**Six-axis arm on a self-driving base**

**Who and why**
- Small factories and labs that move small parts between benches and machines. One robot should serve several stations and drive itself between them.

**Arm**
- Payload 3 kg at the tool face; reach 500 mm from the arm's upright axis.
- Reaches 200 mm past the machine's front edge, onto benches 700 to 900 mm high.
- First three axes at 150°/s, wrists at 300°/s; the last axis turns without end, for screwing jobs.
- Finds parts by camera and grips them when 2 to 10 mm thick.
- If power fails at standstill, the tool sinks by no more than 20 mm.

**Base**
- At most 800 × 600 mm in plan and 130 kg; turns round in a 900 mm aisle.
- 1.5 m/s on level floors up to 8 mm out of flat.
- Three hours' steady work on a charge; charges itself at a floor station.
- One person changes the battery with one hand tool.

**Surroundings and rules**
- Indoors, 5 to 40 °C, dust and light splashes on the arm.
- Shares the floor with people: ISO 3691-4, ISO 10218, emergency stop to ISO 13850.

**Must fit**
- Tool face ISO 9409-1-50-4-M6, with an eight-pin M8 socket giving 24 V, 0.5 A.
- Arm foot with four M6 screws on a 110 mm circle, so that the arm also fits customers' stands.
- Our arm controller travels on board: 475 × 268 × 423 mm, 13 kg, 230 V in, 48 V out. Its door must open for service.

**Making**
- 200 machines a year.
- Built by a small machine builder: two people assemble by hand, and there are no large press or injection tools.

## Design

**What the aisle, the bench and the controller decide**

The 900 mm aisle settles the base first. With the driven wheels at mid-length, the machine turns about its centre and sweeps a circle set by its nose. The nose stands 353 mm out, so the circle is 706 mm. Driven wheels at one end, 236 mm from the middle, would sweep a radius of 589 mm and fail. So I use two driven wheels in the middle and a caster near each corner.

The controller settles the height. The chassis top is at 310 mm, 30 mm rails lift the cabinet floor, and the 423 mm box then ends at 769 mm. A deck at 810 mm, 10 mm thick, leaves 31 mm for cables. The arm's shoulder axis comes to 977 mm, a little above the highest bench.

For the arm I take links of 244 and 213 mm and wrist offsets of 85 mm. At full stretch the last wrist's centre is 542 mm out in the arm's plane and 112 mm beside it, so 554 mm from the upright axis. With the tool pointing down, the fingertips hang 182 mm below that centre. At benches of 700 and 900 mm the tool's axis reaches 261 and 259 mm past the nose, because I stand the arm 70 mm ahead of the middle. On the middle it would reach only 191 and 189 mm.

**One joint layout in three sizes**

Every joint has a frameless 48 V motor, a 101:1 strain wave gear with its own crossed roller bearing, and a hollow shaft for the wires. A planetary gear would bring backlash and take up the middle.

The worst case is the arm stretched level. The load and 0.7 kg, allowed for a hand of about 0.4 kg, act 575 mm from the shoulder: 3.7 × 9.81 × 0.575 = 21 N m. The links add about 17, so the shoulder holds 38 N m. At the elbow, 3.7 × 9.81 × 0.331 = 12 N m, plus about 7 for the links, gives 19. Wrist 1 sees 3.7 × 9.81 × 0.118 = 4.3 N m and a little of its own weight.

| Joint | Rated / peak, N m | Motor peak × 101 × 0.7 |
|---|---|---|
| Base, shoulder | 40 / 56 | 0.8 N m → 57 |
| Elbow | 14 / 28 | 0.4 N m → 28 |
| Wrists | 8.9 / 12 | 0.17 N m → 12 |

The elbow is over its rated torque in that pose. A large joint there would cure it, but its gear and motor weigh 0.6 kg more and its barrel is 90 mm across, not 75. The medium one stays in the model, and a limit on how long programs hold a full load level is open until the buyer answers.

At 180°/s the larger motors turn at 3,030 rpm, against 3,200 and 3,400 available. At 360°/s the small ones turn at 6,060 of 6,500.

For power failure, a sprung solenoid pin drops between the twelve arms of a star on the motor shaft. The shaft turns 30° at most before it is caught, which is 0.3° at the joint. Shoulder, elbow and wrist 1 together let the tool sink by 3 + 1.7 + 0.6 = 5 mm before the pins catch. Four arms would let it sink by 16 mm. Between two arms the pin has 2.9 mm to spare, and at wrist 1 they pass it at up to 1.6 m/s. Whether it falls in within those 1.8 ms has to be tested. If power fails while the arm moves, the shoulder's star passes at up to 5.4 m/s and a wrist's at 10.8, which leaves the pin 0.5 and 0.3 ms. It may then skip from arm to arm while the load falls, so the drive boards must first slow the motors by shorting their windings; that isn't in the model yet, and has to be tested too. The star sits in a slip clutch that gives way at the joint's peak torque, so a hard catch can't break the gear. Only 56 − 38 = 18 N m at the shoulder and 28 − 19 = 9 N m at the elbow are left to stop the fall, so with a friction of 0.3 their clutches slip by about 3 × 38 / 18 + 1.7 × 19 / 9 = 10 mm at the tool; after the longer fall between four arms it would be 30 mm. With 0.25 only 8.7 and 4.3 N m are left, and the slip is 3 × 38 / 8.7 + 1.7 × 19 / 4.3 = 21 mm. With 0.2 the shoulder's would hold only 56 × 0.2 / 0.3 = 37 N m and the arm would sink on, so the clutch springs must be chosen by measured friction.

Housings are investment cast in A356, which forms the motor room, ribs and side port in one piece; the seats are machined. Output flanges are turned from 7075, tubes from 6061. Links join by spigots and radial screws under a rubber band, since axial screws would need a wider rim. Caps are small and number 1,200 a year in three sizes, so moulding in PP suits them. An O-ring, a gasket and the band keep dust and splashes out.

**Keeping two wheels on an uneven floor**

Six wheels on a rigid frame would leave the driven pair hanging over a dip. Each drive therefore sits on a sprung swing arm that lets its wheel drop 15 mm and rise 9 mm. The spring's 59 N acts at 278 mm and the wheel at 158 mm, so it presses with 59 × 278 / 158 = 104 N. The drive's own weight brings that to about 168 N.

The pivot is only 45 mm above the floor. Braking from forward travel unloads a wheel by 45/158 = 0.28 N for each newton. With a grip of 0.7, the tyres hold 235 / (1 + 0.7 × 0.28) = 197 N, or 1.7 m/s² with the payload on a flat floor. In a dip the spring presses less, so that stop has still to be worked out. A pivot at axle height would hold only 163 N. A flat steel beam between the arms adds roll stiffness.

The gear motors give 10 N m rated at each 200 mm wheel, 200 N together, and 1.8 m/s.

A safety scanner looks out through a slot 192 to 226 mm high and is to stop the base from forward speed. Its beam, 203 mm up, would pass over the 200 mm cylinder that ISO 3691-4 lays on the floor for a lying person, so scanner and slot must come lower before release. The bumper is a second guard for creeping only. Its switches open at 2 of 10 mm, and the 8 mm left stop √(2 × 1.7 × 0.008) = 0.16 m/s, with no reaction time. So I set the creeping speed to 0.05 m/s: the base then brakes in 0.7 mm and leaves 7.3 mm, or 0.14 s, for the reaction, which has to be measured.

**Frame and covers**

Two 10 mm aluminium side plates, three bars and the caster and top plates make the chassis. They are laser cut or sawn, and dowels locate the bars and the top plate. Four profile posts carry the deck, so the cabinet's sheet panels needn't hold up the arm and come off for service. The end panels are 1.5 mm steel, bent and rolled. The side panels are flat 3 mm aluminium, thick enough for countersunk screws. The base's skins are thermoformed ABS, which needs no injection tool of that size. They hold by magnets, and the end ones also by snap forks.

**Power and wires**

A 24 V, 72 Ah battery holds 1,728 W h. The controller's 350 W through an inverter takes about 390 W and the base about 100 W, so it lasts some 3.5 h. The battery slides out of the rear and unplugs itself from a blind-mate dock. The rear skin pulls off, and a 4 mm key frees the retainer.

Bringing every motor's leads down to the cabinet would put eighteen phase wires through the base joint's 8 mm bore, with brakes and encoders besides. Instead each joint has its own drive board, and two power and two data lines chain from one to the next. The last joint has a slip ring. A camera on the hand would need a lead outside the arm. That would hold the last axis to ±120° and let the upper arm lean only 40° forward, so fingertips pointing down would stop at 977 + 244 × cos 40° − 213 − 182 = 769 mm. So the camera stands on a 500 mm mast at the deck's front left corner, cut from the posts' profile, and its lead never moves. It looks down at a point about 220 mm past the nose on a bench 800 mm high. A barred zone in the arm's controller keeps the arm off the mast. The camera's view and accuracy there have to be tested.

Gears, motors, bearings, casters, scanner, battery, inverter, gripper and camera are bought.

**Building and opening it**

The chassis comes first, then casters, drives, scanner and base controller. The cabinet floor and posts follow, with the electrical units lowered in before the deck, with the camera's mast on it, closes them. Joints are built on the bench and coupled upward from the foot. Wires are plugged in under each cap, and side panels, battery and skins go on last. Three screws open any joint. The controller's door opens between the posts.

**Check against the brief**

- Plan: 701 × 518 mm over bumper and side discs, 800 × 600 allowed, met. Aisle: 706 mm circle with the arm folded, in 900 mm, met.
- Mass: 62 + 11 + 13 + 26 = 112 kg of 130, met by estimate.
- Payload: held still, every joint stays under its peak. Continuous holding at full stretch is missed at the elbow, 19 against 14 N m, and thin at the shoulder, 38 against 40. Will a timed hold do at the elbow, or shall it get the large joint? Its extra 0.6 kg would bring the shoulder to 38 + 0.6 × 9.81 × 0.244 = 39.4 N m, still without the heavier housing, so the links must be weighed first. A part in the fingers hangs 100 mm beyond the tool face and 80 mm off its axis, so it must be lighter.
- Reach: 554 mm for 500, met. Past the nose: at least 258 mm for 200 by geometry, met.
- Axis speeds: 180 and 360°/s for 150 and 300, met.
- Endless last axis: met, through the slip ring.
- Parts: the jaws close from 13 to 1 mm, for 2 to 10, met. Finding parts with the camera on its mast: to be tested.
- Sinking at power failure: 5 + 10 = 15 mm by estimate at full stretch if the dry clutches' friction is 0.3, but 5 + 21 = 26 mm if it is 0.25. So it is missed until their springs are chosen by measured friction; the catch itself is to be tested.
- Base speed: 1.8 m/s for 1.5, met. Floor: the driven wheels follow it, 15 mm down and 9 mm up, but the four casters are unsprung and may rock; to be tested, and if they do, one pair needs a rocking axle.
- Three hours: about 3.5 by estimate, to be tested; a battery that has lost more than 15% falls short, so its capacity at the end of its life must be settled. Floor charging through contacts underneath, and driving off forward over them: to be tested.
- Battery change: one key, met; whether one person may lift its 19 kg from 158 mm above the floor has to be assessed.
- Tool face with four M6 on 50 mm, eight-pin M8 socket with 24 V and 0.6 A for 0.5, foot with four M6 on 110 mm: met. Controller: 31 mm free above it, and a 290 mm door between posts 320 mm apart, met.
- Temperature and splashes: to be tested. Safety standards: missed until the scanner sits lower and the emergency stop button has the yellow ground of ISO 13850; the rest is to be assessed.
- Making: the skins are thermoformed and the largest moulded caps about 90 mm across, so no large tool, met. Whether two people can build 200 a year isn't shown; the first build must be timed.

Two more margins are thin. In a stop from reverse with the arm drawn in, I estimate that the front casters lift at 302 N, while the tyres slip at 293 N, so a grippier floor or a load held far back needs gentler ramps. The scanner doesn't look behind either, so the base controller must bar reverse travel and any travel with the arm out. To let the base drive off forward, the charging station must be open ahead and its contacts must sink clear of the beam between the swing arms. A whole turn twists the wrist wires by 360° on 93 mm, or 3,870° a metre, against 3,950 allowed, so before release the wires need a life test or the two wrists a shorter range.

The clutch springs in the model that follows still count on a friction of 0.3. The machine can't be released before they are chosen by measurement, the scanner is lowered, the stop button has its yellow ground, the wrist wires pass their test or turn less, the pins' catch is tested from standstill and in motion, and all the limits on driving are set.

design.py (build123d, millimetres) builds the pieces and their assembly, and ends with product, the parts list, where each made piece names the folder of its shop programs. Its other words: bodies: what moves as one, the first standing still; joins: how the copies of a body hold; joints: a tree, each at 0 in the pose drawn; stops: copies that meet at the end of a range; couples: gears, screws, belts and cables; followers: pushed along until they touch; rolls: how it runs on the floor; springs: their two ends; cables: drawn only; order: each copy with the way it comes from, and how far; show: about six seconds of the product at work; along: threaded on before the wire is fixed; yearly: how many are made in a year; spec: the ratings, loads, sizes and flows of such a product; drives: what moves each axis; tools: tool points with their payload; harnesses: wires and cables with their ends, holds and runs, cut to length. Part 1 of 5:

FILE: design.py
"""Mobile manipulator: a six-axis 3 kg arm on a cabinet, on a self-driving base. The scanner looks toward -x."""

import functools
import math

from build123d import *


# ---------------------------------------------------------------- fits and fasteners
# Screws into metal are set with medium threadlocker; those in the arm's gears are of class 12.9.
LEAD = 0.4  # lead-in chamfer
SLIP = 0.04  # play of a spigot, off the shaft
BOND = 0.06  # play of a bonded seat
GRIP = 0.03  # interference of a pressed seat
JOURNAL_GRIP = 0.01  # k5 and M6 bearing seats
CLEAR = {2.5: 2.9, 3: 3.4, 4: 4.5, 5: 5.5, 6: 6.6, 8: 9, 10: 11}  # ISO 273 medium
PITCH = {1.6: 0.35, 2.5: 0.45, 3: 0.5, 4: 0.7, 5: 0.8, 6: 1, 8: 1.25, 10: 1.5, 12: 1.5}  # M12 x 1.5 is the gland thread
CAP_HEAD = {2.5: (4.5, 2), 3: (5.5, 2.5), 4: (7, 3), 5: (8.5, 4), 6: (10, 5), 8: (13, 6), 10: (16, 8)}  # ISO 4762 head and key
BUTTON_HEAD = {2.5: (4.7, 1.4, 1.5), 3: (5.7, 1.65, 2), 4: (7.6, 2.2, 2.5), 5: (9.5, 2.75, 3)}  # ISO 7380 head, height and key
SUNK_HEAD = 2.24  # ISO 10642 head, in diameters
HEAD_SINK = 0.15  # heads that something lies over
NUT = {3: (5.5, 2.4), 5: (8, 4.7), 8: (13, 6.8), 10: (16, 8.4)}  # ISO 4032 flats and height
CLINCH_HOLE = 6.4  # M5 self-clinching nut
WASHER_T = 2  # DIN 7349, across a post's slot
TOOTHED_T = 0.7  # DIN 6798, pressed flat
DOWEL_D, DOWEL_L, DOWEL_PLAY = 3, 16, 0.1  # ISO 2338
BOARD_T = 1.6

# ---------------------------------------------------------------- arm
SHOULDER_H, UPPER_ARM, FOREARM, TOOL_REACH = 151.9, 243.65, 213.25, 81.9
POSE = (-12, 20, -53, -138, 98, 68)  # degrees, base to wrist 3
RATIO = 101  # 202 teeth on 200
WALL = 3  # housings
BAND_T, BAND_STRETCH = 1.3, 0.02
SLIDE_RING_T, NOSE_GAP = 1, 1.2
PILOT_H = 1.5  # centres the flange in the gear
END_FLOAT, WAVES, WAVE_STRIP = 1.5, 3, 0.3  # the front bearing slides in the flange against a wave washer
# A circlip in a DIN 472 groove holds the rear bearing against the wave generator's 56 and 40 N; the small gear's 22 N don't overcome the wave washer's 30
SEAT_BOSS_WALL, SEAT_BOSS_H, BORE_GROOVE, BORE_CLIP_T, BORE_CLIP_W, RUN_OUT, RUN_OUT_W = 3.5, 3.5, 1.3, 1.2, 2.2, 0.15, 5
SHAFT_SEAL_D, SHAFT_SEAL_W, LIP_GRIP = 14, 3, 0.3  # between motor shaft and wire tube; with the sealed bearings it keeps the grease in the gear
SEAL_CORD, SEAL_GROOVE, SEAL_ROOM, SEAL_LEAD = 2, 2.65, 1.8, 1.4  # greased; it enters by a 30 degree cone
CAP_WALL, CAP_EDGE, CAP_CROWN, CAP_DRAFT, BEAD_H, BEAD_OUT, BEAD_BLEND, POCKET_DEPTH = 2, 6, 1, 1.2, 4, 0.8, 0.6, 5
GASKET_T, GASKET_GAP = 2, 1.3
LOW_STANDOFF, HIGH_STANDOFF, STUD_L, POST_THREAD, PLATE_T = 6, 10, 5, 7.5, 2
SHAFT_BORE, BRAKE_SEAT, TUBE_D, TUBE_BORE, BUSH_D = 11, 14, 10, 8, 12
STAR_T, STAR_ROOT, STAR_TIP, STAR_ARMS, STAR_DROP = 1.5, 11.5, 19, 12, 9.5
# A wave spring clamps the star between keyed bronze washers. They run dry (friction 0.3) and slip at 0.55, 0.28 and 0.12 N m: 56, 28 and 12 N m at the joint
CLUTCH_D, CLUTCH_T, CLUTCH_SPRING_H, CLUTCH_STRIP, CLUTCH_FLAT, CLUTCH_PLAY = 20, 1, 2, 0.25, 0.6, 0.15
CIRCLIP_T, CIRCLIP_GROOVE, CIRCLIP_ROOT = 1, 1.1, 13.4  # DIN 471
PIN_D, PIN_R, PIN_ANGLE, PIN_STROKE, PIN_GAP = 3, 17, 120, 3, 0.8
SOLENOID_D, SOLENOID_H, SOLENOID_NOSE = 10, 18, (6, 0.75)  # its threaded nose guides the pin
HOLDER_T, HOLDER_GAP, HOLDER_SPAN = 4, 0.5, 12  # the steel holder takes the pin's load into two ribs of the housing
CODE_DISC_D, DISC_T, READER_R, READER_H, READER_GAP, READER_ANGLE = 20, 2.5, 9.3, 2, 0.5, 180
OPTIC_R, HOOD_D, HOOD_WALL, HOOD_H = 8.3, 23, 1, 5.5  # a hood under the board shuts in the optical reader, and runs 0.5 clear round the disc's rim
CODE_RING_D, SET_SCREW, SET_SCREW_ANGLE = 21, (1.6, 4), 210  # the key comes in over the low side of the rim
SET_SCREW_R = (TUBE_D - BOND) / 2 + SET_SCREW[1]
BRIDGE_ANGLE, LEG_PITCH, CLIP_REACH = 258, 6.4, 3.6  # power stage and wire clip on the board
CLIP_BORE, WRIST_CLIP_BORE, CLIP_D, CLIP_SLIT = 2.75, 2.55, 4.4, 1.2  # the wires go in one by one; their bundles are 2.76 and 2.56 across
GAP_PAD, GAP_PAD_T = (9.6, 2 * LEG_PITCH + 4), 6  # the six switches squeeze it to 5


class JointSize:
    """A joint's frame lies where its axis (Z, toward the cap) meets its port's (X)."""

    def __init__(j, **sizes):
        vars(j).update(sizes)
        j.port_d, j.bore = j.d - 0.4, j.d - 2 * WALL
        j.collar_d = j.port_d - 2 * BAND_T
        j.band_bore = round(j.collar_d * (1 - BAND_STRETCH), 1)
        j.screw_z = j.collar / 2 + 0.3
        j.shoulder = j.collar - j.out
        j.nose, j.dish = j.shoulder + NOSE_GAP, j.shoulder - 1
        j.gear_front = j.shoulder + j.rim
        j.gear_back = j.gear_front + j.gear_l
        j.bulkhead = j.gear_back + j.bearing_w + 1.5
        j.seat_d = j.bearing_d - JOURNAL_GRIP
        j.boss_d, j.seat_mouth = j.bearing_d + 2 * SEAT_BOSS_WALL, j.gear_back - SEAT_BOSS_H * bool(j.groove_d)
        j.front_bearing = j.gear_front + PILOT_H - j.bearing_w
        j.wave_back = j.gear_front + PILOT_H + 1 + j.wave_l
        j.stator_z = j.bulkhead + 1
        j.sleeve_top = j.stator_z + j.stator_l - 4
        j.plate = j.top - POCKET_DEPTH - CAP_WALL - HIGH_STANDOFF - PLATE_T
        j.board = j.plate - LOW_STANDOFF - BOARD_T
        j.star = j.board - STAR_DROP
        j.clutch = j.star - 2 * CLUTCH_T - CLUTCH_SPRING_H
        j.circlip = j.star + STAR_T + CLUTCH_T
        j.disc = j.circlip + CIRCLIP_T + 0.2
        j.holder = j.star + STAR_T + HOLDER_GAP
        j.tube_end = j.plate + PLATE_T + 1.5
        j.code_ring = j.board + BOARD_T + READER_H + READER_GAP
        j.board_r = j.bore / 2 - 1
        j.bridge_r = j.board_r * 0.62
        j.notch_x = j.stator_d / 2 + 2.5


# The first row of each size is its outside
LARGE = JointSize(name="Large", d=90, out=65.85, port=54, collar=10.5, blend=7.5, top=57, rim_z=32, slant=17, post_r=37, cap_screw=(3, 8),
                  spigot=79, hollow=65, radial=(4, 10), radials=8, rim=10, flex_d=48, wave_l=9, ring_d=68, gear_l=29, ring_l=22,
                  gear_pcd=76, gear_screw=(4, 30), flange_pcd=57, flange_screw=(4, 16), flange_screws=8,
                  bearing="6804", journal=20, bearing_d=32, bearing_w=7, race_d=23.8, wave_seat=22, rotor_seat=19, rotor_d=33, stator_d=60, stator_l=26,
                  groove_d=33.7, washer_free=3.3, clutch_turns=4, clutch_free=2.7, clutch_force=108, plugs="VH", plug_inset=6, plug_y=8, motor_amps=4.6, shunt=7)
MEDIUM = JointSize(name="Medium", d=75, out=49.85, port=43, collar=8, blend=4.5, top=51, rim_z=26, slant=19, post_r=30, cap_screw=(3, 6),
                   spigot=65, hollow=54, radial=(3, 8), radials=6, rim=8, flex_d=37, wave_l=7, ring_d=55, gear_l=23, ring_l=14,
                   gear_pcd=62, gear_screw=(3, 20), flange_pcd=46, flange_screw=(3, 14), flange_screws=8,
                   bearing="6803", journal=17, bearing_d=26, bearing_w=5, race_d=19.9, wave_seat=18, rotor_seat=16, rotor_d=28, stator_d=50, stator_l=16,
                   groove_d=27.2, washer_free=2.4, clutch_turns=2, clutch_free=2.7, clutch_force=54, plugs="Nano-Fit", plug_inset=5, plug_y=7, motor_amps=2.5, shunt=12)
SMALL = JointSize(name="Small", d=64, out=47.35, port=38, collar=8, blend=4.5, top=48, rim_z=25, slant=15, post_r=24.5, cap_screw=(2.5, 5),
                  spigot=54, hollow=43, radial=(3, 8), radials=6, rim=8, flex_d=29, wave_l=6, ring_d=45, gear_l=19, ring_l=11,
                  gear_pcd=51.5, gear_screw=(2.5, 16), flange_pcd=37, flange_screw=(2.5, 14), flange_screws=6,
                  bearing="6803", journal=17, bearing_d=26, bearing_w=5, race_d=19.9, wave_seat=18, rotor_seat=16, rotor_d=23, stator_d=40, stator_l=15,
                  groove_d=None, washer_free=2.4, clutch_turns=1, clutch_free=2.6, clutch_force=23, plugs="Nano-Fit", plug_inset=5, plug_y=6, motor_amps=2.1, shunt=15)
SIZES = [LARGE, LARGE, MEDIUM, SMALL, SMALL, SMALL]
GEAR_SCREWS, WAVE_FLAT = 6, 0.45

FOOT_D, FOOT_RIM, FOOT_CONE, FOOT_PCD, FOOT_POCKET_R, FOOT_BLEND = 128, 20, 76, 110, 6.5, 1
FOOT_ROOM, FOOT_PIN, FOOT_PIN_SEAT, GLAND_Z = 88, 5, 10, 11
UPPER_D, FORE_D, ELBOW_R = 66, 54, 43
UPPER_BORE, FORE_BORE, ELBOW_WALL = 55, 44, 4
UPPER_L = UPPER_ARM - LARGE.port - MEDIUM.port
FORE_L = FOREARM - ELBOW_R - SMALL.port
TOOL_D, TOOL_PCD, TOOL_RECESS, TOOL_RECESS_H, TOOL_PIN, TOOL_THREAD = 63, 50, 31.5, 6, 6, 9.5  # ISO 9409-1-50-4-M6
SPOT_D, SPOT_DEPTH = 10, 0.5  # the rings round the tool threads
TOOL_L = TOOL_REACH - SMALL.out
TOOL_ROOM, TOOL_FLOOR, TOOL_BOARD_D, TOOL_POST_R, TOOL_POST_H, SOCKET_Z = 48, -21, 46, 19, 5, -8
TOOL_PLATE_T, GRIPPER_X = 6, -80
BOSS_D = 16  # seat of the tool plate's centring boss
GRIPPER, CAMERA = (42, 28, 48), (42, 42, 44)
CAMERA_CABLE, STRAP_Z = 5, (120, 400)
JAW_X, JAW_H, JAW_STROKE, FINGER_L, FINGER_T = 12, 8, 6, 38, 8
FINGER_W, FINGER_SEAT, PAD_T, PAD_L = 22, 29, 1.5, 28

# ---------------------------------------------------------------- cabinet
DECK_Z, PANEL_Z = 810, 382
DECK_T, PANEL_T, SIDE_T, PANEL_GAP = 10, 1.5, 3, 0.5
CABINET_R, CABINET_Y, CABINET_FLAT, CABINET_ARC = 335, 235, 190, 32.5  # end radius, half width, half side, half angle of an end
ARM_X, ADAPTER_D, ADAPTER_T, ADAPTER_PCD = -70, 158, 15, 143
GROMMET_X, GROMMET_HOLE = -203, 36
AERIAL_X, AERIAL_Y, AERIAL_H = 146, 138, 110
CONSOLE_X, CONSOLE, STOP_AT, STOP_STROKE = 135, (88, 162, 2), (12, 47), 4
POST, POST_X, POST_TAP = 30, 175, 23
POST_Y = CABINET_Y - SIDE_T - POST / 2
MAST_X, MAST_Y, MAST_L, MAST_TURN, CAMERA_X, CAMERA_TILT = -215, -195, 500, 150, 30, 35  # the camera looks at a bench ahead of the nose
MAST_LEAD_Y = -(POST + CAMERA_CABLE) / 2 - 1
PANEL_SCREW_Z, END_SCREW_RISE, POST_DOWEL = (430, 740), 20, 11.3
HANGER_Z, HANGER_L, EARTH_STUD_L = 700, 25, 10  # the side panels hang on two pins when their screws are out
FLOOR_Z, FLOOR_T, FLOOR_INSET = 340, 6, 4.5
BOX, BOX_X, DOOR_W, DOOR_SILL = (475, 268, 423), 30, 290, 90  # the arm's control box opens between the posts and over the breaker
INVERTER, INVERTER_AT = (220, 60, 170), (30, -180)
BREAKER_AT, FAN_Z, FAN_W, FAN_HOLES, GUARD_WIRE = (-40, 178), 690, 92, 82.5, 1.6

# ---------------------------------------------------------------- base
SKIN_T, SKIN_GAP = 3, 3.3
TUCK_X, TUCK_DRAFT, SEAM_BLEND = -191, 3, 5  # the end skins run on under the side skins
SKIN_Z, WAIST_Z = (50, 380), (120, 270)
# Plans of the skins: radius at the nose, radius at the corner, x of the seam, half width
PLAN_BOTTOM, PLAN_WAIST, PLAN_TOP = (340, 332, 214, 239), (348, 340, 230, 250), (338, 337, 199, 239)
SLOT_Z, SLOT_END, SLOT_LIP, LIP_H, SLOT_SINK = (192, 226), -128, 7, 12, 5
DISC_Z, DISC_D, DISC_COVER_D, DISC_SINK, RING_BORE, RING_H, RING_PCD = 210, 192, 182, 10, 170, 13, 181
COVER_T, COVER_CROWN = 3, 5
FORM_H = 40  # depth of the body that a side skin is drawn over
LIGHT_D, LIGHT_BORE, LIGHT_PCD, RING_THREAD = 166, 116, 132, 8
SONAR_Z, SONAR_ANGLE, SONAR_PITCH, SONAR_D = 78, 17, 32, 16
DOOR_TIE_Z, DOOR_PLUG, SLACK_TIE, TAPE_GAP = 130, (287, 96, 146), (268, 70), 0.15  # where the rear sonars' leads are tied and parted
WHEEL_R, WHEEL_W, WHEEL_Y, RIM_D, HUB_L, AXLE_D, KEY_W = 100, 50, 177, 140, 30, 20, 6  # key to DIN 6885
TYRE_BORE = 133  # stretched over the rim
CASTER_X, CASTER_Y, CASTER_D, CASTER_TRAIL, CASTER_HOLES = 236, 124, 75, 22, (46, 46)  # as far out as they can swivel inside the skins
CHEEK_Y, CHEEK_T, CHEEK_X, EDGE_THREAD = 133, 10, (-220, 272), 13  # the chassis' side plates
CHEEK_OUT, CHEEK_MID = CHEEK_Y + CHEEK_T, CHEEK_Y + CHEEK_T / 2
BED_Z, BED_T, BED_R, BED_X, BED_SCREW_X = 100, 6, 316, 150, (184, 207)  # the caster plates
LID_Z, LID_T, LID_R, LID_SCREW_X, LID_DOWEL_X = 304, 6, 328, (-205, -60, 100, 255), 20
RAIL, RAIL_L, RAIL_SCREW_Y, RAIL_SINK, FLOOR_SCREW_Y = 30, 410, 100, 1, 170
BAR, BAR_X, BAR_DOWEL, TRAY_Z, TRAY_T, TRAY_SCREW_Y = 20, (-62, 240), 6, 155, 3, 100
BATTERY, BATTERY_X, BATTERY_KEY = (350, 261, 141), 96.5, (285, 60)  # a screw's head lets it in one way only
DOCK, DOCK_NOSE, DOCK_DROP = (30, 56, 34), (14, 36, 16), 22  # the battery plugs in as it slides home, and is cut off when drawn back
DOCK_AT = (BATTERY_X - BATTERY[0] / 2 - DOCK[0] / 2 - 1, -50)
DOCK_SCREWS = [(DOCK_AT[0], DOCK_AT[1] + s * 20) for s in (-1, 1)]
SHEET_T, LEDGE_Z, LEDGE_R, RETAINER_DROP = 2, 238, 332, 22  # steel brackets and the ledges that the skins rest on
CORE, CORE_X, CORE_HOLES = (125, 220, 62), -222, (90, 180)  # the base's controller
SHELF_SCREWS, BULKHEAD_SCREWS = [(-205, 254), (-170, 254)], [(-202, 125), (-202, 172)]
SCAN_X, SCAN_Z, SCANNER_HOLES = -275, 203, [(y, z) for y in (-36, 36) for z in (125, 165)]
ARM_Y, ARM_T, ARM_HALF, STOP_X, STOP_Z, STOP_PIN, SWING = 150, 20, 47, 75, 88, 10, (-5.4, 3.4)  # swing arms: 15 mm down and 9 mm up
# With a long, low arm, thrust changes a wheel's 168 N of load by only 0.28 N a newton. The tyres (grip 0.7) slip at 293 N in all, before the front casters lift:
#   at 302 N in a stop from reverse, and at 361 N in a start forward. Rated drive gives 200 N and the motors' brakes 240 N; a stop from forward travel reaches 1.8 m/s2
PIVOT_X, PIVOT_Z, PIVOT_D, PIVOT_EYE, PIVOT_LUG = -158, 45, 20, 17, 15
BEAM_X, BEAM_W, BEAM_T, BEAM_THREAD = -100, 40, 3, 15  # the twist beam joins both arms, so that the wheels' track resists roll
BEAM_Z, BEAM_SCREW_X = PIVOT_Z - BEAM_T / 2, (BEAM_X - 11, BEAM_X + 11)  # its plane holds the pivot axis, so it is never bent on edge
BEAM_PAD = BEAM_Z + BEAM_T - WHEEL_R
PIVOT_BUSH, PIVOT_L, PIVOT_PLAY, PIVOT_HOLE, HUB_HOLE, HUB_PCD, KEY_TOP = 23, 20.5, 0.2, 10.2, 25, 78, 12.8
MOTOR_D, MOTOR_PILOT, MOTOR_PCD = 80, 50, 68
SPRING_X, SPRING_Z, SPRING_L, SPRING_D, SPRING_WIRE, SEAT_T, SEAT_H, BRACKET_T = 120, 116, 80, 30, 2.2, 4, 11.5, 4
JACK_L, JACK_TRAVEL, JACK_POCKET = 45, 25, 5  # with the jack screw backed off and the arm hanging, the spring goes in free
BRACKET_Z, JACK_TIP = SPRING_Z + SPRING_L + SEAT_T + JACK_TRAVEL, SPRING_Z + SPRING_L + SEAT_T - JACK_POCKET
BRACKET_SCREWS = [(SPRING_X + dx, BRACKET_Z + 28) for dx in (-11, 11)]
RIB_T, RIB_R, MAGNET_R, MAGNET_ANGLE = 6, 308, 322, 17
SKIN_STUDS, SKIN_STUD_H, SHOULDER_D, FORK_BARB, FORK_ARM = [(-317, -50), (-317, 50)], 6.5, 8, 0.5, 3.5  # the ribs' forks snap under these heads
FORK_L, FORK_SLOT = 18, 6  # the arms are free so far behind the stud
BUMPER_LEAD = 5  # it stands so far ahead of the front skin
BUMPER_EASE = 4  # its flanges lie so much further in than the fixed skins', and run clear of the side skins
BUMPER_BACK, BUMPER_TRAVEL, GUIDES = -245, 10, [(x, s * y) for x, y in ((-288, 75), (-164, 180)) for s in (-1, 1)]
GUIDE_POST, GUIDE_SHOULDER, GUIDE_WASHER_T, BUMPER_ARM_Y, SONAR_HOLE = 20, 10, 1.8, (152, 215), (-314, 98)
BUMPER_Z = BED_Z + BED_T + GUIDE_POST + GUIDE_WASHER_T
BUMPER_SPRING_Y, BUMPER_SPRING_D, BUMPER_WIRE, SWITCH_Y, SWITCH_TRAVEL = 112, 10, 1, 80, 12
SKIN_POSTS, SKIN_POST_L, POT_D, KEEPER_T, KEEPER_RIM = [(x, z) for x in (-150, 170) for z in (155, 255)], 90, 20, 1.5, 5
CHARGE_X, HAND_HOLE, LACING_BAR, SONAR_WAY = -205, (-107, 252), (-112, 195), (100, 165)
BARS = [*((x, TRAY_Z - BAR / 2) for x in BAR_X), LACING_BAR]
BAR_DOWELS = [(x + BAR_DOWEL, z + BAR_DOWEL) for x, z in BARS]


# ================================================================ sketches and features used throughout
def polar(r, degrees):
    return r * math.cos(math.radians(degrees)), r * math.sin(math.radians(degrees))


def circle_of(d, count, start=0):
    return [polar(d / 2, start + 360 * k / count) for k in range(count)]


def corners_of(length, width, x=0, y=0):
    return [(x + a * length / 2, y + b * width / 2) for a in (-1, 1) for b in (-1, 1)]


def outline(points, plane=Plane.XY):
    """A closed sketch through (u, v); a third number rounds that corner, or chamfers it if negative."""
    turns = []
    for before, here, after in zip([points[-1], *points], points, [*points[1:], points[0]]):
        p, size = Vector(here[:2]), here[2] if len(here) > 2 else 0
        a, b = (Vector(before[:2]) - p).normalized(), (Vector(after[:2]) - p).normalized()
        half = math.acos(max(-1, min(1, a.dot(b)))) / 2
        back = size / math.tan(half) if size > 0 else -size
        middle = p + (a + b).normalized() * (size / math.sin(half) - size) if size > 0 else None
        turns.append((p + a * back, middle, p + b * back))
    with BuildSketch(plane) as sketch:
        with BuildLine():
            for (start, middle, end), (following, _, _) in zip(turns, [*turns[1:], turns[0]]):
                if middle is not None:
                    ThreePointArc(start, middle, end)
                elif (end - start).length > 1e-6:
                    Line(start, end)
                if (following - end).length > 1e-6:
                    Line(end, following)
        make_face()
    return sketch.sketch


def profile(points):
    """Half section (radius, z) of a round piece."""
    return outline(points, Plane.XZ)


def rod(d, z0, z1, at=((0, 0),), plane=Plane.XY, mode=Mode.ADD):
    """Round bosses from z0 to z1 above a plane."""
    with BuildSketch(plane.offset(z0)) as sketch:
        with Locations(*at):
            Circle(d / 2)
    extrude(sketch.sketch, amount=z1 - z0, dir=plane.z_dir, mode=mode)


def bore(d, z0, z1, at=((0, 0),), plane=Plane.XY):
    rod(d, z0, z1, at, plane, Mode.SUBTRACT)


def slab(length, width, z0, z1, at=((0, 0),), r=0, plane=Plane.XY, mode=Mode.ADD):
    """Rectangular pads from z0 to z1 above a plane, with corner radius r."""
    with BuildSketch(plane.offset(z0)) as sketch:
        with Locations(*at):
            RectangleRounded(length, width, r) if r else Rectangle(length, width)
    extrude(sketch.sketch, amount=z1 - z0, dir=plane.z_dir, mode=mode)


def hexagon(flats, z0, z1, mode=Mode.ADD):
    with BuildSketch(Plane.XY.offset(z0)) as sketch:
        RegularPolygon(flats / 2, 6, major_radius=False)
    extrude(sketch.sketch, amount=z1 - z0, mode=mode)


def countersink(d, places, depth, below=0):
    """Seats for ISO 10642 screws whose heads lie `below` the face."""
    with Locations(*places), Locations(Rot(0, 0, 45)):
        CounterSinkHole(CLEAR[d] / 2, SUNK_HEAD * d / 2 + below, depth, 90)


def led_in_bore(d, t, x=0, y=0):
    """A seat through a plate t thick, chamfered at both mouths."""
    with Locations(Pos(x, y, t), Pos(x, y, 0) * Rot(180, 0, 0)):
        CounterSinkHole(d / 2, d / 2 + LEAD, t, 90)


def facing(at, way):
    """The place whose Z points that way."""
    return Plane(at, z_dir=way).location


def radial_places(j, d):
    """A coupling's screw places on diameter d; its Z points out of the collar, from the band's edge."""
    return [Rot(0, 0, 360 * (k + 0.5) / j.radials) * Pos(d / 2, 0, j.screw_z) * Rot(0, 90, 0) for k in range(j.radials)]


def collar_holes(j, at):
    countersink(j.radial[0], [at * p for p in radial_places(j, j.collar_d)], 5, HEAD_SINK)


def spigot_holes(j, at, inside):
    with Locations(*[at * p for p in radial_places(j, j.spigot)]):
        Hole(j.radial[0] / 2, (j.spigot - inside) / 2 + 1)


def collar_section(j, at):
    return outline([(j.spigot / 2, 0), (j.collar_d / 2, 0), (j.collar_d / 2, j.collar), (j.spigot / 2, j.collar, -LEAD)], Plane(at * Plane.XZ.location))


def port_of(j):
    return Pos(j.port, 0, 0) * Rot(0, 90, 0)


def rim_plane(j, lift=0):
    """The slanted face between housing and cap: highest over the port."""
    return Plane(Pos(0, 0, j.rim_z) * Rot(0, -j.slant, 0)).offset(lift)


def posts_of(j):
    return circle_of(2 * j.post_r, 3, 60)


def holder_screws(j, angle=PIN_ANGLE):
    (x, y), (u, v) = polar(j.post_r, angle), polar(HOLDER_SPAN / 2, angle + 90)
    return [(x - u, y - v), (x + u, y + v)]


UP, DOWN, FRONT, REAR, NEAR, FAR = (0, 0, 1), (0, 0, -1), (-1, 0, 0), (1, 0, 0), (0, -1, 0), (0, 1, 0)
FLIP = Rot(180, 0, 0)

# Sockets of the bought units: the plug, the place on the unit, and the way it faces
SOCKET_H, MOUNT_H = 4, 4.5
SOCKET_SIZE = {"SB50": (37, 18), "XT90": (23, 12), "XT60": (17, 10), "Mega-Fit 2x3": (19, 14), "Micro-Fit 2x1": (8, 5), "Micro-Fit 2x2": (8, 8), "Micro-Fit 2x4": (14, 8),
               "RJ45": (16, 14), "C13": (30, 22), "SMA": 6, "M12 8": 12, "M17 6": 17}
CORE_REAR = {"battery": ("SB50", 40, 44), "scanner": ("Micro-Fit 2x4", -11, 16), "charge": ("XT60", 11, 16),
             **{f"{flank} {name}": (plug, s * y, z) for flank, s in (("left", -1), ("right", 1)) for name, plug, y, z in (
                 ("motor", "Mega-Fit 2x3", 97, 16), ("encoder", "Micro-Fit 2x4", 77, 16), ("front sonar", "Micro-Fit 2x2", 57, 16),
                 ("bumper", "Micro-Fit 2x1", 44, 16), ("rear sonar", "Micro-Fit 2x2", 31, 16), ("light", "Micro-Fit 2x1", 90, 44))}}
CORE_TOP = {"left aerial": ("SMA", -60), "network": ("RJ45", -32), "stop loop": ("Micro-Fit 2x2", -5), "operator": ("Micro-Fit 2x4", 28),
            "right aerial": ("SMA", 60), "payload": ("XT90", 85)}
SOCKETS = {
    "Base controller": {**{name: (plug, (CORE[0] / 2, y, z), REAR) for name, (plug, y, z) in CORE_REAR.items()},
                        **{name: (plug, (-50, y, CORE[2]), UP) for name, (plug, y) in CORE_TOP.items()}},
    "Control box": {name: (plug, (-BOX[0] / 2, y, z), FRONT) for name, plug, y, z in (
        ("mains", "C13", -104, 105), ("network", "RJ45", -32, 125), ("stop loop", "Micro-Fit 2x2", -5, 160), ("arm", "M17 6", 0, 260),
        ("camera", "M12 8", -26, 290), ("fan", "Micro-Fit 2x1", 112, 300))},
    "Laser scanner": {"lead": ("M12 8", (CHEEK_X[0] - SCAN_X, 0, 145), REAR)},
    "Operator panel": {"lead": ("Micro-Fit 2x4", (9.5 + SOCKET_H - CONSOLE[0] / 2, 40, -22), FRONT)}}


def sockets(unit):
    for plug, at, out in SOCKETS[unit].values():
        size, face = SOCKET_SIZE[plug], Plane(at, x_dir=FAR, z_dir=out)
        slab(*size, 0, SOCKET_H, plane=face) if isinstance(size, tuple) else rod(size, 0, SOCKET_H, plane=face)


# ================================================================ standard parts
@functools.cache
def make_cap_screw(d, length):
    with BuildPart() as screw:
        rod(d, -length, 0)
        rod(CAP_HEAD[d][0], 0, d)
        hexagon(CAP_HEAD[d][1], 0.45 * d, d, Mode.SUBTRACT)
    return screw.part


@functools.cache
def make_sunk_screw(d, length):
    head = SUNK_HEAD * d / 2
    with BuildPart() as screw:
        revolve(profile([(0, -length), (d / 2, -length), (d / 2, d / 2 - head), (head, 0), (0, 0)]), Axis.Z)
        hexagon(0.63 * d, -0.44 * d, 0, Mode.SUBTRACT)
    return screw.part


@functools.cache
def make_button_screw(d, length):
    head, high, key = BUTTON_HEAD[d]
    with BuildPart() as screw:
        revolve(profile([(0, -length), (d / 2, -length), (d / 2, 0), (head / 2, 0), (head / 2, high, 0.85 * high), (0, high)]), Axis.Z)
        hexagon(key, 0.4 * high, high, Mode.SUBTRACT)
    return screw.part


def make_set_screw(d, length):
    with BuildPart() as screw:
        rod(d, -length, 0)
        hexagon(0.44 * d, -d, 0, Mode.SUBTRACT)
    return screw.part


@functools.cache
def make_ring(d, hole, height):
    """Washers, bearing rings, springs as fitted, and with no hole pins, studs and magnets."""
    with BuildPart() as ring:
        rod(d, 0, height)
        if hole:
            bore(hole, 0, height)
    return ring.part


@functools.cache
def make_nut(d):
    with BuildPart() as nut:
        hexagon(NUT[d][0], 0, NUT[d][1])
        bore(d, 0, NUT[d][1])
    return nut.part


def make_lock_nut():
    with BuildPart() as nut:
        add(make_nut(10))
        revolve(profile([(5, 8.4), (7.5, 8.4), (7.5, 11.4, 1.2), (5, 11.4)]), Axis.Z)
    return nut.part


def make_clinch_stud(length):
    with BuildPart() as stud:
        rod(5, 0, length)
        rod(5.15, 0, 1.2)  # the ribs that bite into the sheet
    return stud.part


def make_clinch_nut():
    with BuildPart() as nut:
        rod(CLINCH_HOLE, -0.9, 0)
        rod(8.7, 0, 2)
        bore(5, -0.9, 2)
    return nut.part


@functools.cache
def make_standoff(d, length, stud, depth):
    with BuildPart() as standoff:
        hexagon({2.5: 4.5, 3: 5, 5: 10, 6: 13}[d], 0, length)
        rod(d, -stud, 0)
        bore(d, length - depth, length)
    return standoff.part


def make_o_ring(hole, cord):
    with BuildPart() as ring:
        Torus((hole + 1.15 * cord) / 2, cord / 2)  # stretched into its groove
    return ring.part


def make_flanged_bush(hole, d, length, flange_d, flange_t):
    with BuildPart() as bush:
        rod(d, 0, length)
        rod(flange_d, length, length + flange_t)
        bore(hole, 0, length + flange_t)
    return bush.part


def make_gland():
    with BuildPart() as gland:
        revolve(profile([(3.6, -8), (6, -8), (6, 5.5), (8.4, 5.5), (8.4, 16), (6, 22), (3.6, 22)]), Axis.Z)
        hexagon(15, 0, 3.5)
        bore(7.2, 0, 3.5)
    return gland.part


# ================================================================ joint modules
@functools.cache
def housing_skin(j):
    """Barrel and port, blended, up to the slanted rim and the band."""
    with BuildPart() as skin:
        Cylinder(j.d / 2, 2 * j.d, rotation=(0, 0, 180))
        rod(j.port_d, 0, j.d, plane=Plane(Rot(0, 90, 0)))
        fillet([e for e in skin.edges() if e.geom_type not in (GeomType.LINE, GeomType.CIRCLE)], j.blend)
        split(bisect_by=Plane.YZ.offset(j.port), keep=Keep.BOTTOM)
        split(bisect_by=Plane.XY.offset(j.nose), keep=Keep.TOP)
        split(bisect_by=rim_plane(j), keep=Keep.BOTTOM)
    return skin.part


@functools.cache
def motor_room(j):
    """The cast room behind the bulkhead, round the motor's sleeve, the three ribs that carry the board and the two that carry the brake."""
    with BuildPart() as room:
        rod(j.bore, j.bulkhead, j.top, plane=Plane(Rot(0, 0, 180)))
        bore(2 * j.notch_x, j.bulkhead, j.sleeve_top)
        with BuildSketch(Plane.XY.offset(j.bulkhead)):
            with PolarLocations(j.stator_d / 2 + 11, 3, 60):
                Rectangle(20, 7)
        extrude(amount=j.board - j.bulkhead, mode=Mode.SUBTRACT)
        slab(20, 6, j.bulkhead, j.holder, [(j.stator_d / 2 + 10.3, s * HOLDER_SPAN / 2) for s in (-1, 1)], plane=Plane(Rot(0, 0, PIN_ANGLE)), mode=Mode.SUBTRACT)
    return room.part


@functools.cache
def port_room(j):
    """The cast room in the port, and the window through which the wires reach the board."""
    high = 0.3 * j.d - j.bulkhead - 1
    with BuildPart() as room:
        rod(j.spigot - 1.2, 0, j.port + j.collar + 1, plane=Plane.YZ)
        bore(j.d, -j.d, j.d, plane=Plane(Rot(0, 0, 180)))
        slab(0.36 * j.d, high, j.notch_x + 1, j.port, [(0, j.bulkhead + 1 + high / 2)], 4, Plane.YZ)
    return room.part


def make_housing(j):
    seat = j.gear_back + j.bearing_w
    with BuildPart() as housing:
        add(housing_skin(j))
        rod(j.bore - 0.4, j.bulkhead, j.board)  # one rib stands above the rim
        add([motor_room(j), port_room(j)], mode=Mode.SUBTRACT)
        revolve(collar_section(j, port_of(j)), Axis.X)
        bore(j.spigot, -1, 0, plane=Plane(port_of(j)))
        # gear seat, bearing seat and stator seat
        revolve(profile([(0, j.nose), (j.bore / 2 + SEAL_LEAD * math.tan(math.radians(30)), j.nose), (j.bore / 2, j.nose + SEAL_LEAD), (j.bore / 2, j.gear_back),
                         (j.seat_d / 2, j.gear_back, 0 if j.groove_d else -LEAD), (j.seat_d / 2, seat),
                         (j.bearing_d / 2 - 1.5, seat), (j.bearing_d / 2 - 1.5, j.stator_z), (j.stator_d / 2, j.stator_z),
                         (j.stator_d / 2, j.sleeve_top), (0, j.sleeve_top)]), Axis.Z, mode=Mode.SUBTRACT)
        if j.groove_d:  # the seat runs on into the flexspline, for the circlip
            r, groove = j.seat_d / 2, j.gear_back - BORE_GROOVE
            revolve(profile([(r, j.seat_mouth, -LEAD), (j.boss_d / 2, j.seat_mouth), (j.boss_d / 2, j.gear_back), (j.groove_d / 2, j.gear_back),
                             (j.groove_d / 2, groove), (r, groove)]), Axis.Z)
            with BuildSketch(Plane.XY.offset(j.gear_back)):  # the gear seat's boring tool runs out here
                Circle(j.bore / 2 + RUN_OUT)
                Circle(j.bore / 2 - 1, mode=Mode.SUBTRACT)
            extrude(amount=-RUN_OUT_W, mode=Mode.SUBTRACT)
        bore(j.gear_screw[0], j.gear_back, j.bulkhead, circle_of(j.gear_pcd, GEAR_SCREWS, 30))
        bore(j.cap_screw[0], j.board - POST_THREAD, j.board, posts_of(j))
        bore(j.cap_screw[0], j.holder - POST_THREAD, j.holder, holder_screws(j))
        collar_holes(j, port_of(j))
    return housing.part


def cap_form(j, inset):
    """The cap's outside (inset 0) or the room in it, run down past the rim."""
    r, top, low = j.d / 2 + 0.2 - inset, j.top - inset, j.rim_z - 0.25 * j.d
    lean = (top - low) * math.tan(math.radians(CAP_DRAFT))
    wide = BUTTON_HEAD[j.cap_screw[0]][0] + 1 + 1.6 * inset
    with BuildPart() as form:
        revolve(profile([(0, low), (r, low), (r - lean, top - CAP_CROWN, CAP_EDGE - inset), (r / 3, top, 4 * j.d), (0, top)]), Axis.Z)
        with BuildSketch(Plane.XY.offset(top - POCKET_DEPTH)):
            with PolarLocations(j.post_r + 6, 3, 60):
                SlotCenterToCenter(12, wide)
        extrude(amount=POCKET_DEPTH + 1, taper=-3, mode=Mode.SUBTRACT)
        roots = form.edges(Select.LAST).filter_by(GeomType.BSPLINE)
        floors = form.edges().filter_by_position(Axis.Z, top - POCKET_DEPTH - 0.01, top - POCKET_DEPTH + 0.01)
        fillet(roots if inset else [e for e in floors if math.hypot(e.center().X, e.center().Y) < r - 1.5], CAP_WALL / 4)
    return form.part


@functools.cache
def cap_outside(j):
    low = j.rim_z - 0.25 * j.d
    with BuildPart() as cap:
        revolve(profile([(0, low), (j.d / 2 + BEAD_OUT + 0.2, low), (j.d / 2 + BEAD_OUT - 0.5, j.top), (0, j.top)]), Axis.Z)
        split(bisect_by=rim_plane(j, GASKET_GAP + BEAD_H), keep=Keep.BOTTOM)
        fillet(cap.faces().sort_by(Axis.Z)[-1].edges(), BEAD_BLEND)
        add(cap_form(j, 0))
        split(bisect_by=rim_plane(j, GASKET_GAP), keep=Keep.TOP)
    return cap.part


def make_cap(j):
    with BuildPart() as cap:
        add(cap_outside(j))
        add(cap_form(j, CAP_WALL), mode=Mode.SUBTRACT)
        bore(CLEAR[j.cap_screw[0]], j.plate, j.top, posts_of(j))
    return cap.part


def make_cap_gasket(j):
    stretch = 1 / math.cos(math.radians(j.slant))
    with BuildPart() as gasket:
        with BuildSketch():
            Ellipse((j.d / 2 + 0.4) * stretch, j.d / 2 + 0.4)
            Ellipse((j.bore / 2 + 0.3) * stretch, j.bore / 2 + 0.3, mode=Mode.SUBTRACT)
        extrude(amount=GASKET_T)
    return gasket.part


def make_band(j):
    with BuildPart() as band:
        rod(j.port_d, 0, j.collar)
        bore(j.band_bore, 0, j.collar)  # before it is stretched onto its collar
    return band.part


def make_slide_ring(j):
    with BuildPart() as ring:
        rod(j.port_d, 0, SLIDE_RING_T)
        bore(j.bore - 0.2, 0, SLIDE_RING_T)
    return ring.part


def seal_z(j):
    return j.nose + 3.2


def make_output_flange(j):
    spigot, rim, root = (j.spigot - SLIP) / 2, j.bore / 2 - 0.25, j.bore / 2 - SEAL_ROOM
    pilot, back = (j.flex_d + 2 - SLIP) / 2, j.gear_front + PILOT_H
    seat, floor = (j.bearing_d + 0.02) / 2, j.front_bearing - END_FLOAT
    low, high = seal_z(j) - SEAL_GROOVE / 2, seal_z(j) + SEAL_GROOVE / 2
    with BuildPart() as flange:
        revolve(profile([(j.hollow / 2, -j.out), (spigot, -j.out, -LEAD), (spigot, j.shoulder), (rim, j.shoulder),
                         (rim, low), (root, low), (root, high), (rim, high), (rim, j.gear_front, -LEAD),
                         (pilot, j.gear_front), (pilot, back, -LEAD), (seat, back, -LEAD), (seat, floor),
                         (TUBE_D / 2, floor), (TUBE_D / 2, j.dish, -LEAD), (j.hollow / 2, j.dish)]), Axis.Z)
        bore(CLEAR[j.flange_screw[0]], j.dish, j.gear_front, circle_of(j.flange_pcd, j.flange_screws))
        spigot_holes(j, Pos(0, 0, -j.out), j.hollow)
    return flange.part


def make_inner_ring(j):
    with BuildPart() as ring:
        rod(j.race_d, 0, j.bearing_w)
        rod(j.race_d + 1.2, j.bearing_w / 2 - 1, j.bearing_w / 2 + 1)  # the row of balls
        bore(j.journal, 0, j.bearing_w)
    return ring.part


def make_outer_ring(j):
    with BuildPart() as ring:
        rod(j.bearing_d, 0, j.bearing_w)
        bore(j.race_d + 0.4, 0, j.bearing_w)
        bore(j.race_d + 1.3, j.bearing_w / 2 - 1.04, j.bearing_w / 2 + 1.04)
    return ring.part


def make_bearing_circlip(j):
    with BuildPart() as clip:
        add(make_ring(j.groove_d, j.groove_d - 2 * BORE_CLIP_W, BORE_CLIP_T))
        slab(10, j.groove_d / 4, 0, BORE_CLIP_T, [(j.groove_d / 2, 0)], mode=Mode.SUBTRACT)
    return clip.part


def make_shaft_seal():
    """Its lip points to the output flange, and is drawn as moulded."""
    r, lip, w = SHAFT_SEAL_D / 2 + 0.05, (TUBE_D - LIP_GRIP) / 2, SHAFT_SEAL_W
    with BuildPart() as seal:
        revolve(profile([(r - 0.8, 0), (r, 0), (r, w, -0.3), (lip + 0.6, w), (lip, 0.8), (lip + 0.5, 0.3), (lip + 1, w - 0.8), (r - 0.8, w - 0.8)]), Axis.Z)
    return seal.part


def wavy_ring(outer, inner, height, strip):
    """Waves of spring strip, drawn 0.2 into what they press."""
    rise = (height + 0.2 - strip) / 2
    with BuildPart() as ring:
        with BuildLine():
            rims = [Spline([(*polar(d / 2, a), rise + polar(rise, WAVES * a)[0]) for a in range(0, 360, 15)], periodic=True) for d in (outer, inner)]
        extrude(Face.make_surface_from_curves(*rims), amount=strip, dir=UP)
    return ring.part


def make_wave_washer(j):
    return wavy_ring(j.bearing_d - 0.4, j.bearing_d - 4.4, END_FLOAT, WAVE_STRIP)


def make_wire_tube(j):
    r, end = (TUBE_D - BOND) / 2, j.tube_end
    with BuildPart() as tube:
        revolve(profile([(TUBE_BORE / 2, j.dish - 1.5, 1), (7, j.dish - 1.5), (7, j.dish), (r, j.dish), (r, end, -0.3), (TUBE_BORE / 2, end, -0.3)]), Axis.Z)
    return tube.part


def make_tube_mouth():
    r, hole = TUBE_BORE / 2 + 0.04, TUBE_BORE / 2 - 0.7
    with BuildPart() as mouth:
        revolve(profile([(hole, -4), (r, -4, -0.3), (r, 0), (TUBE_D / 2, 0), (TUBE_D / 2, 1), (hole, 1, 1.2)]), Axis.Z)
    return mouth.part


def make_clip_bush():
    r = (BUSH_D - SLIP) / 2
    with BuildPart() as bush:
        revolve(profile([(TUBE_D / 2, -0.65), (r, -0.65), (r + 0.4, -0.05), (r, -0.05), (r, PLATE_T), (7.5, PLATE_T), (7.5, PLATE_T + 0.6), (TUBE_D / 2, PLATE_T + 0.6)]), Axis.Z)
        slab(8, 1.6, -1, PLATE_T + 1, [(7, 0)], mode=Mode.SUBTRACT)
    return bush.part


def make_motor_shaft(j):
    journal, wave, collar = (j.journal + JOURNAL_GRIP) / 2, (j.wave_seat - SLIP) / 2, j.race_d / 2 - 0.1
    rotor, brake, root = (j.rotor_seat - BOND) / 2, (BRAKE_SEAT - BOND) / 2, CIRCLIP_ROOT / 2
    seal, step, end = j.front_bearing + SHAFT_SEAL_W, j.gear_front + PILOT_H, j.disc + DISC_T
    low, high = j.circlip + CIRCLIP_T - CIRCLIP_GROOVE, j.circlip + CIRCLIP_T
    with BuildPart() as shaft:
        revolve(profile([(SHAFT_BORE / 2, seal), (SHAFT_SEAL_D / 2, seal), (SHAFT_SEAL_D / 2, j.front_bearing, -0.3),
                         (journal, j.front_bearing, -LEAD), (journal, step), (wave, step), (wave, j.wave_back),
                         (collar, j.wave_back), (collar, j.gear_back), (journal, j.gear_back), (journal, j.stator_z + 2.5), (rotor, j.stator_z + 2.5),
                         (rotor, j.clutch), (brake, j.clutch), (brake, low), (root, low), (root, high), (brake, high), (brake, end, -LEAD),
                         (SHAFT_BORE / 2, end)]), Axis.Z)
        slab(4, 12, step, j.wave_back, [(j.wave_seat / 2 - WAVE_FLAT + 2, 0)], mode=Mode.SUBTRACT)  # drives the wave generator
        slab(4, 12, j.clutch, end, [(BRAKE_SEAT / 2 - CLUTCH_FLAT + 2, 0)], mode=Mode.SUBTRACT)  # keys the clutch washers
    return shaft.part


def make_brake_star():
    with BuildPart() as star:
        with BuildSketch() as plan:
            Circle(STAR_ROOT)
            with PolarLocations(STAR_TIP / 2, STAR_ARMS, PIN_ANGLE + 180 / STAR_ARMS):
                Rectangle(STAR_TIP, 3)
            fillet(plan.vertices(), 1.2)
        extrude(amount=STAR_T)
        bore(BRAKE_SEAT + CLUTCH_PLAY, 0, STAR_T)
    return star.part


def make_clutch_washer():
    with BuildPart() as washer:
        rod(CLUTCH_D, 0, CLUTCH_T)
        bore(BRAKE_SEAT + CLUTCH_PLAY, 0, CLUTCH_T)
        slab(2, 8, 0, CLUTCH_T, [((BRAKE_SEAT + CLUTCH_PLAY) / 2 - CLUTCH_FLAT + 1, 0)])
    return washer.part


def make_clutch_spring():
    return wavy_ring(CLUTCH_D - 0.8, BRAKE_SEAT + 0.8, CLUTCH_SPRING_H, CLUTCH_STRIP)


def make_circlip():
    with BuildPart() as clip:
        rod(17, 0, CIRCLIP_T, [(-0.3, 0)])
        rod(3.5, 0, CIRCLIP_T, [polar(8.5, s * 22) for s in (-1, 1)])
        bore(1.7, 0, CIRCLIP_T, [polar(8.5, s * 22) for s in (-1, 1)])
        bore(CIRCLIP_ROOT, 0, CIRCLIP_T)
        slab(6, 2.4, 0, CIRCLIP_T, [(8, 0)], mode=Mode.SUBTRACT)
    return clip.part


def make_brake_holder(j):
    nose, foot, half = HOOD_D / 2 + 0.8, j.post_r + j.cap_screw[0] + 0.6, HOLDER_SPAN / 2 + 3.5
    side = [(nose, 4.5, 2), (foot - 8, half, 3), (foot, half, 3)]
    with BuildPart() as holder:
        extrude(outline([(x, -y, r) for x, y, r in side] + side[::-1]), amount=HOLDER_T, dir=UP)
        bore(SOLENOID_NOSE[0], 0, HOLDER_T, [(PIN_R, 0)])
        bore(j.cap_screw[0] + 0.2, 0, HOLDER_T, holder_screws(j, 0))
    return holder.part


def make_heat_plate(j):
    with BuildPart() as plate:
        with BuildSketch() as plan:
            Circle(11.5)
            with PolarLocations(j.post_r / 2, 3, 60):
                SlotCenterToCenter(j.post_r, 7.4)
            with BuildLine():  # the wing over the power stage
                Polyline(polar(j.post_r + 2, 180), (0, 0), polar(j.post_r + 2, 300))
                CenterArc((0, 0), j.post_r + 2, 180, 120)
            make_face()
        extrude(amount=PLATE_T)
        bore(BUSH_D, 0, PLATE_T)
        bore(CLEAR[j.cap_screw[0]], 0, PLATE_T, posts_of(j))
    return plate.part


def make_joint_board(j):
    with BuildPart() as board:
        rod(2 * j.board_r, 0, BOARD_T)
        slab(20, j.d, 0, BOARD_T, [(j.notch_x + 9.5, 0)], mode=Mode.SUBTRACT)  # the wires come up past this edge
        bore(TUBE_D + 2, 0, BOARD_T)
        bore(SOLENOID_D + 1, 0, BOARD_T, [polar(PIN_R, PIN_ANGLE)])
        bore(j.cap_screw[0] + 0.2, 0, BOARD_T, posts_of(j))
    return board.part


def make_gear_case(j):
    """Outer ring of the crossed roller bearing, with the hat-shaped flexspline."""
    with BuildPart() as case:
        revolve(profile([(j.ring_d / 2 + 0.05, j.gear_back - j.ring_l), (j.bore / 2 - SLIP / 2, j.gear_back - j.ring_l), (j.bore / 2 - SLIP / 2, j.gear_back, -LEAD),
                         (j.flex_d / 2 - 0.6, j.gear_back), (j.flex_d / 2 - 0.6, j.wave_back - j.wave_l), (j.flex_d / 2, j.wave_back - j.wave_l),
                         (j.flex_d / 2, j.gear_back - 1.5), (j.ring_d / 2 + 0.05, j.gear_back - 1.5)]), Axis.Z)
        bore(CLEAR[j.gear_screw[0]], j.gear_front, j.gear_back, circle_of(j.gear_pcd, GEAR_SCREWS, 30))
    return case.part


def make_gear_output(j):
    """Circular spline and inner ring of the crossed roller bearing."""
    teeth = j.wave_back - j.wave_l
    with BuildPart() as output:
        revolve(profile([(j.flex_d / 2 + 1, j.gear_front, -LEAD), (j.ring_d / 2, j.gear_front), (j.ring_d / 2, j.gear_back - 1.6), (j.flex_d / 2 + 1, j.gear_back - 1.6),
                         (j.flex_d / 2 + 1, j.wave_back), (j.flex_d / 2 + 0.1, j.wave_back), (j.flex_d / 2 + 0.1, teeth), (j.flex_d / 2 + 1, teeth)]), Axis.Z)
        bore(j.flange_screw[0], j.gear_front, j.gear_front + 8, circle_of(j.flange_pcd, j.flange_screws))
    return output.part


def make_wave_generator(j):
    with BuildPart() as wave:
        rod(j.flex_d - 1.4, j.wave_back - j.wave_l, j.wave_back)
        rod(j.race_d, j.gear_front + PILOT_H, j.wave_back)
        bore(j.wave_seat, j.gear_front, j.wave_back)
        slab(2, 8, j.wave_back - j.wave_l, j.wave_back, [(j.wave_seat / 2 - WAVE_FLAT + 1.02, 0)])
    return wave.part


def make_stator(j):
    r, hole = (j.stator_d - BOND) / 2, j.rotor_d / 2 + 0.5
    with BuildPart() as stator:
        revolve(profile([(hole, 0), (r, 0, -1), (r, j.stator_l - 4), (r - 2, j.stator_l - 4), (r - 2, j.stator_l, 1), (hole, j.stator_l, 1)]), Axis.Z)
    return stator.part


def make_reader(length, width):
    with BuildPart() as reader:
        slab(length, width, 0, READER_H)
    return reader.part


def make_encoder_hood():
    with BuildPart() as hood:
        rod(HOOD_D, 0, HOOD_H)
        bore(HOOD_D - 2 * HOOD_WALL, 0, HOOD_H)
    return hood.part

def make_encoder_ring():
    with BuildPart() as ring:
        add(make_ring(CODE_RING_D, TUBE_D, DISC_T))
        bore(SET_SCREW[0], 0, CODE_RING_D / 2, plane=Plane(facing((0, 0, DISC_T / 2), REAR)))
    return ring.part


def make_solenoid():
    """Its origin is on the shoulder that seats on the holder."""
    with BuildPart() as solenoid:
        rod(SOLENOID_NOSE[0], -HOLDER_T, 0)
        rod(SOLENOID_D, 0, SOLENOID_H - 3)
        hexagon(8, SOLENOID_H - 3, SOLENOID_H)
        bore(PIN_D + SLIP, -HOLDER_T, 3)
        bore(5.1, 3, 9 + PIN_STROKE)
    return solenoid.part


def make_brake_pin():
    with BuildPart() as pin:
        rod(PIN_D, PIN_GAP - HOLDER_GAP - HOLDER_T, 3 + PIN_STROKE)
        rod(5, 3 + PIN_STROKE, 9 + PIN_STROKE)
    return pin.part


def make_wire_clip(bundle):
    with BuildPart() as clip:
        slab(CLIP_REACH, CLIP_D, -1, BOARD_T + 1, [(CLIP_REACH / 2, 0)])
        rod(CLIP_D, -1, BOARD_T + 1, [(CLIP_REACH, 0)])
        bore(bundle, -1, BOARD_T + 1, [(CLIP_REACH, 0)])
        slab(CLIP_SLIT, 3, -1, BOARD_T + 1, [(CLIP_REACH, -1.5)], mode=Mode.SUBTRACT)
    return clip.part


def make_gap_pad():
    with BuildPart() as pad:
        slab(*GAP_PAD, -GAP_PAD_T, 0)  # as bought, under the heat plate
    return pad.part


def make_slip_ring_case():
    with BuildPart() as case:
        rod(20, 0, 9)
        bore(16, 0, 7)
    return case.part


def make_slip_ring_rotor():
    with BuildPart() as rotor:
        rod(TUBE_BORE - BOND, -5, 1.5)
        for z in (-4, -2):
            rod(TUBE_BORE + 0.1, z, z + 0.8)  # barbs
        rod(15.9, 1.5, 6.9)
    return rotor.part


# ================================================================ links
def make_foot():
    j, band = LARGE, SHOULDER_H - LARGE.out
    apex = FOOT_PCD / 2 - FOOT_POCKET_R * math.sqrt(2)
    with BuildPart() as pocket:
        extrude(outline([(apex, 0, FOOT_POCKET_R), (apex + 25, -25), (apex + 25, 25)], Plane.XY.offset(FOOT_RIM)), amount=FOOT_CONE, dir=UP)
        fillet(pocket.edges().group_by(Axis.Z)[0], FOOT_BLEND)
    with BuildPart() as foot:
        revolve(profile([(FOOT_ROOM / 2, 0), (FOOT_D / 2, 0, -LEAD), (FOOT_D / 2, FOOT_RIM, 20), (j.port_d / 2, FOOT_CONE, 20), (j.port_d / 2, band),
                         (j.collar_d / 2, band), (j.collar_d / 2, band + j.collar), (j.spigot / 2, band + j.collar, -LEAD),
                         (j.spigot / 2, FOOT_CONE - 6), (FOOT_ROOM / 2, FOOT_CONE - 20)]), Axis.Z)
        add([Rot(0, 0, angle) * pocket.part for angle in range(45, 360, 90)], mode=Mode.SUBTRACT)
        bore(CLEAR[6], 0, FOOT_RIM, circle_of(FOOT_PCD, 4, 45))
        bore(FOOT_PIN + 0.02, 0, 8, circle_of(FOOT_PCD, 2, 90))
        slab(4, 40, 0, FOOT_CONE, [(-FOOT_D / 2 - 1, 0)], mode=Mode.SUBTRACT)  # the gland's seat
        bore(12, -FOOT_D / 2, -FOOT_ROOM / 2 + 2, [(0, GLAND_Z)], Plane.YZ)
        collar_holes(j, Pos(0, 0, band))
    return foot.part


def flare(j, waist):
    """A tube's end, from the spigot to the waist."""
    spigot, drop = (j.spigot - SLIP) / 2, (j.port_d - waist) / 2
    return [(spigot, 0, -LEAD), (spigot, j.collar, 0), (j.port_d / 2, j.collar, 0), (j.port_d / 2, j.collar + 3, 3), (waist / 2, j.collar + 3 + 1.1 * drop, 8)]


def make_upper_tube():
    far = [(r, UPPER_L - z, c) for r, z, c in flare(MEDIUM, UPPER_D)[::-1]]
    with BuildPart() as tube:
        revolve(profile([(LARGE.hollow / 2, 0), *flare(LARGE, UPPER_D), *far, (UPPER_BORE / 2, UPPER_L), (UPPER_BORE / 2, 24), (LARGE.hollow / 2, 18)]), Axis.Z)
        spigot_holes(LARGE, Location(), LARGE.hollow)
        spigot_holes(MEDIUM, Pos(0, 0, UPPER_L) * FLIP, UPPER_BORE)
    return tube.part


def make_forearm_tube():
    far = [(r, FORE_L - z, c) for r, z, c in flare(SMALL, FORE_D)[::-1]]
    with BuildPart() as tube:
        revolve(profile([(FORE_BORE / 2, 0), *flare(SMALL, FORE_D), *far, (FORE_BORE / 2, FORE_L)]), Axis.Z)
        spigot_holes(SMALL, Location(), FORE_BORE)
        spigot_holes(SMALL, Pos(0, 0, FORE_L) * FLIP, FORE_BORE)
    return tube.part


ELBOW_ENDS = [(MEDIUM, Pos(0, 0, ELBOW_R)), (SMALL, Pos(ELBOW_R, 0, 0) * Rot(0, 90, 0))]


@functools.cache
def elbow_form(inset):
    """A quarter bend that tapers from the elbow joint to the forearm."""
    with BuildPart() as form:
        for k in range(9):
            share = k / 8
            d = MEDIUM.port_d + (SMALL.port_d - MEDIUM.port_d) * share ** 2 * (3 - 2 * share)
            with BuildSketch(Plane(Pos(ELBOW_R, 0, ELBOW_R) * Rot(0, -90 * share, 0) * Pos(-ELBOW_R, 0, 0))):
                Circle(d / 2 - inset)
        loft()
    return form.part


def make_elbow_bend():
    with BuildPart() as bend:
        add(elbow_form(0))
        add(elbow_form(ELBOW_WALL), mode=Mode.SUBTRACT)
        for j, end in ELBOW_ENDS:
            revolve(collar_section(j, end), Axis(end))
            collar_holes(j, end)
    return bend.part


def make_tool_flange():
    j, face, r = SMALL, -TOOL_L, TOOL_D / 2
    with BuildPart() as flange:
        revolve(profile([(0, face + TOOL_RECESS_H), (TOOL_RECESS / 2, face + TOOL_RECESS_H), (TOOL_RECESS / 2, face, -LEAD), (r, face, -0.8),
                         (r, face + 6.5), (r - 0.5, face + 6.5), (r - 0.5, face + 7.3), (r, face + 7.3), (r, 0),
                         (j.collar_d / 2, 0), (j.collar_d / 2, j.collar), (j.spigot / 2, j.collar, -LEAD), (j.spigot / 2, -1),
                         (TOOL_ROOM / 2, -1), (TOOL_ROOM / 2, TOOL_FLOOR), (0, TOOL_FLOOR)]), Axis.Z)
        bore(6, face, face + TOOL_THREAD, circle_of(TOOL_PCD, 4, 45))
        bore(SPOT_D, face, face + SPOT_DEPTH, circle_of(TOOL_PCD, 4, 45))
        bore(TOOL_PIN + 0.01, face, face + 7, [(-TOOL_PCD / 2, 0)])
        bore(2.5, TOOL_FLOOR - 6.5, TOOL_FLOOR, circle_of(2 * TOOL_POST_R, 2, 90))
        bore(8, -r, -TOOL_ROOM / 2 + 1, [(0, SOCKET_Z)], Plane.YZ)  # M8 x 1 for the tool socket
        collar_holes(j, Location())
    return flange.part


def make_tool_board():
    with BuildPart() as board:
        rod(TOOL_BOARD_D, 0, BOARD_T)
        bore(2.7, 0, BOARD_T, circle_of(2 * TOOL_POST_R, 2, 90))
    return board.part


def make_tool_socket():
    with BuildPart() as socket:
        rod(8, -6, 8)
        hexagon(10, 0, 2)
        bore(5.5, 2, 8)
        rod(0.6, 2, 7, [(0, 0), *circle_of(3.4, 7)])  # its eight pins
    return socket.part


GRIPPER_SCREWS, CAMERA_SCREWS = [(GRIPPER_X - 13, 0), (GRIPPER_X + 13, 0)], [(0, -12), (0, 12)]
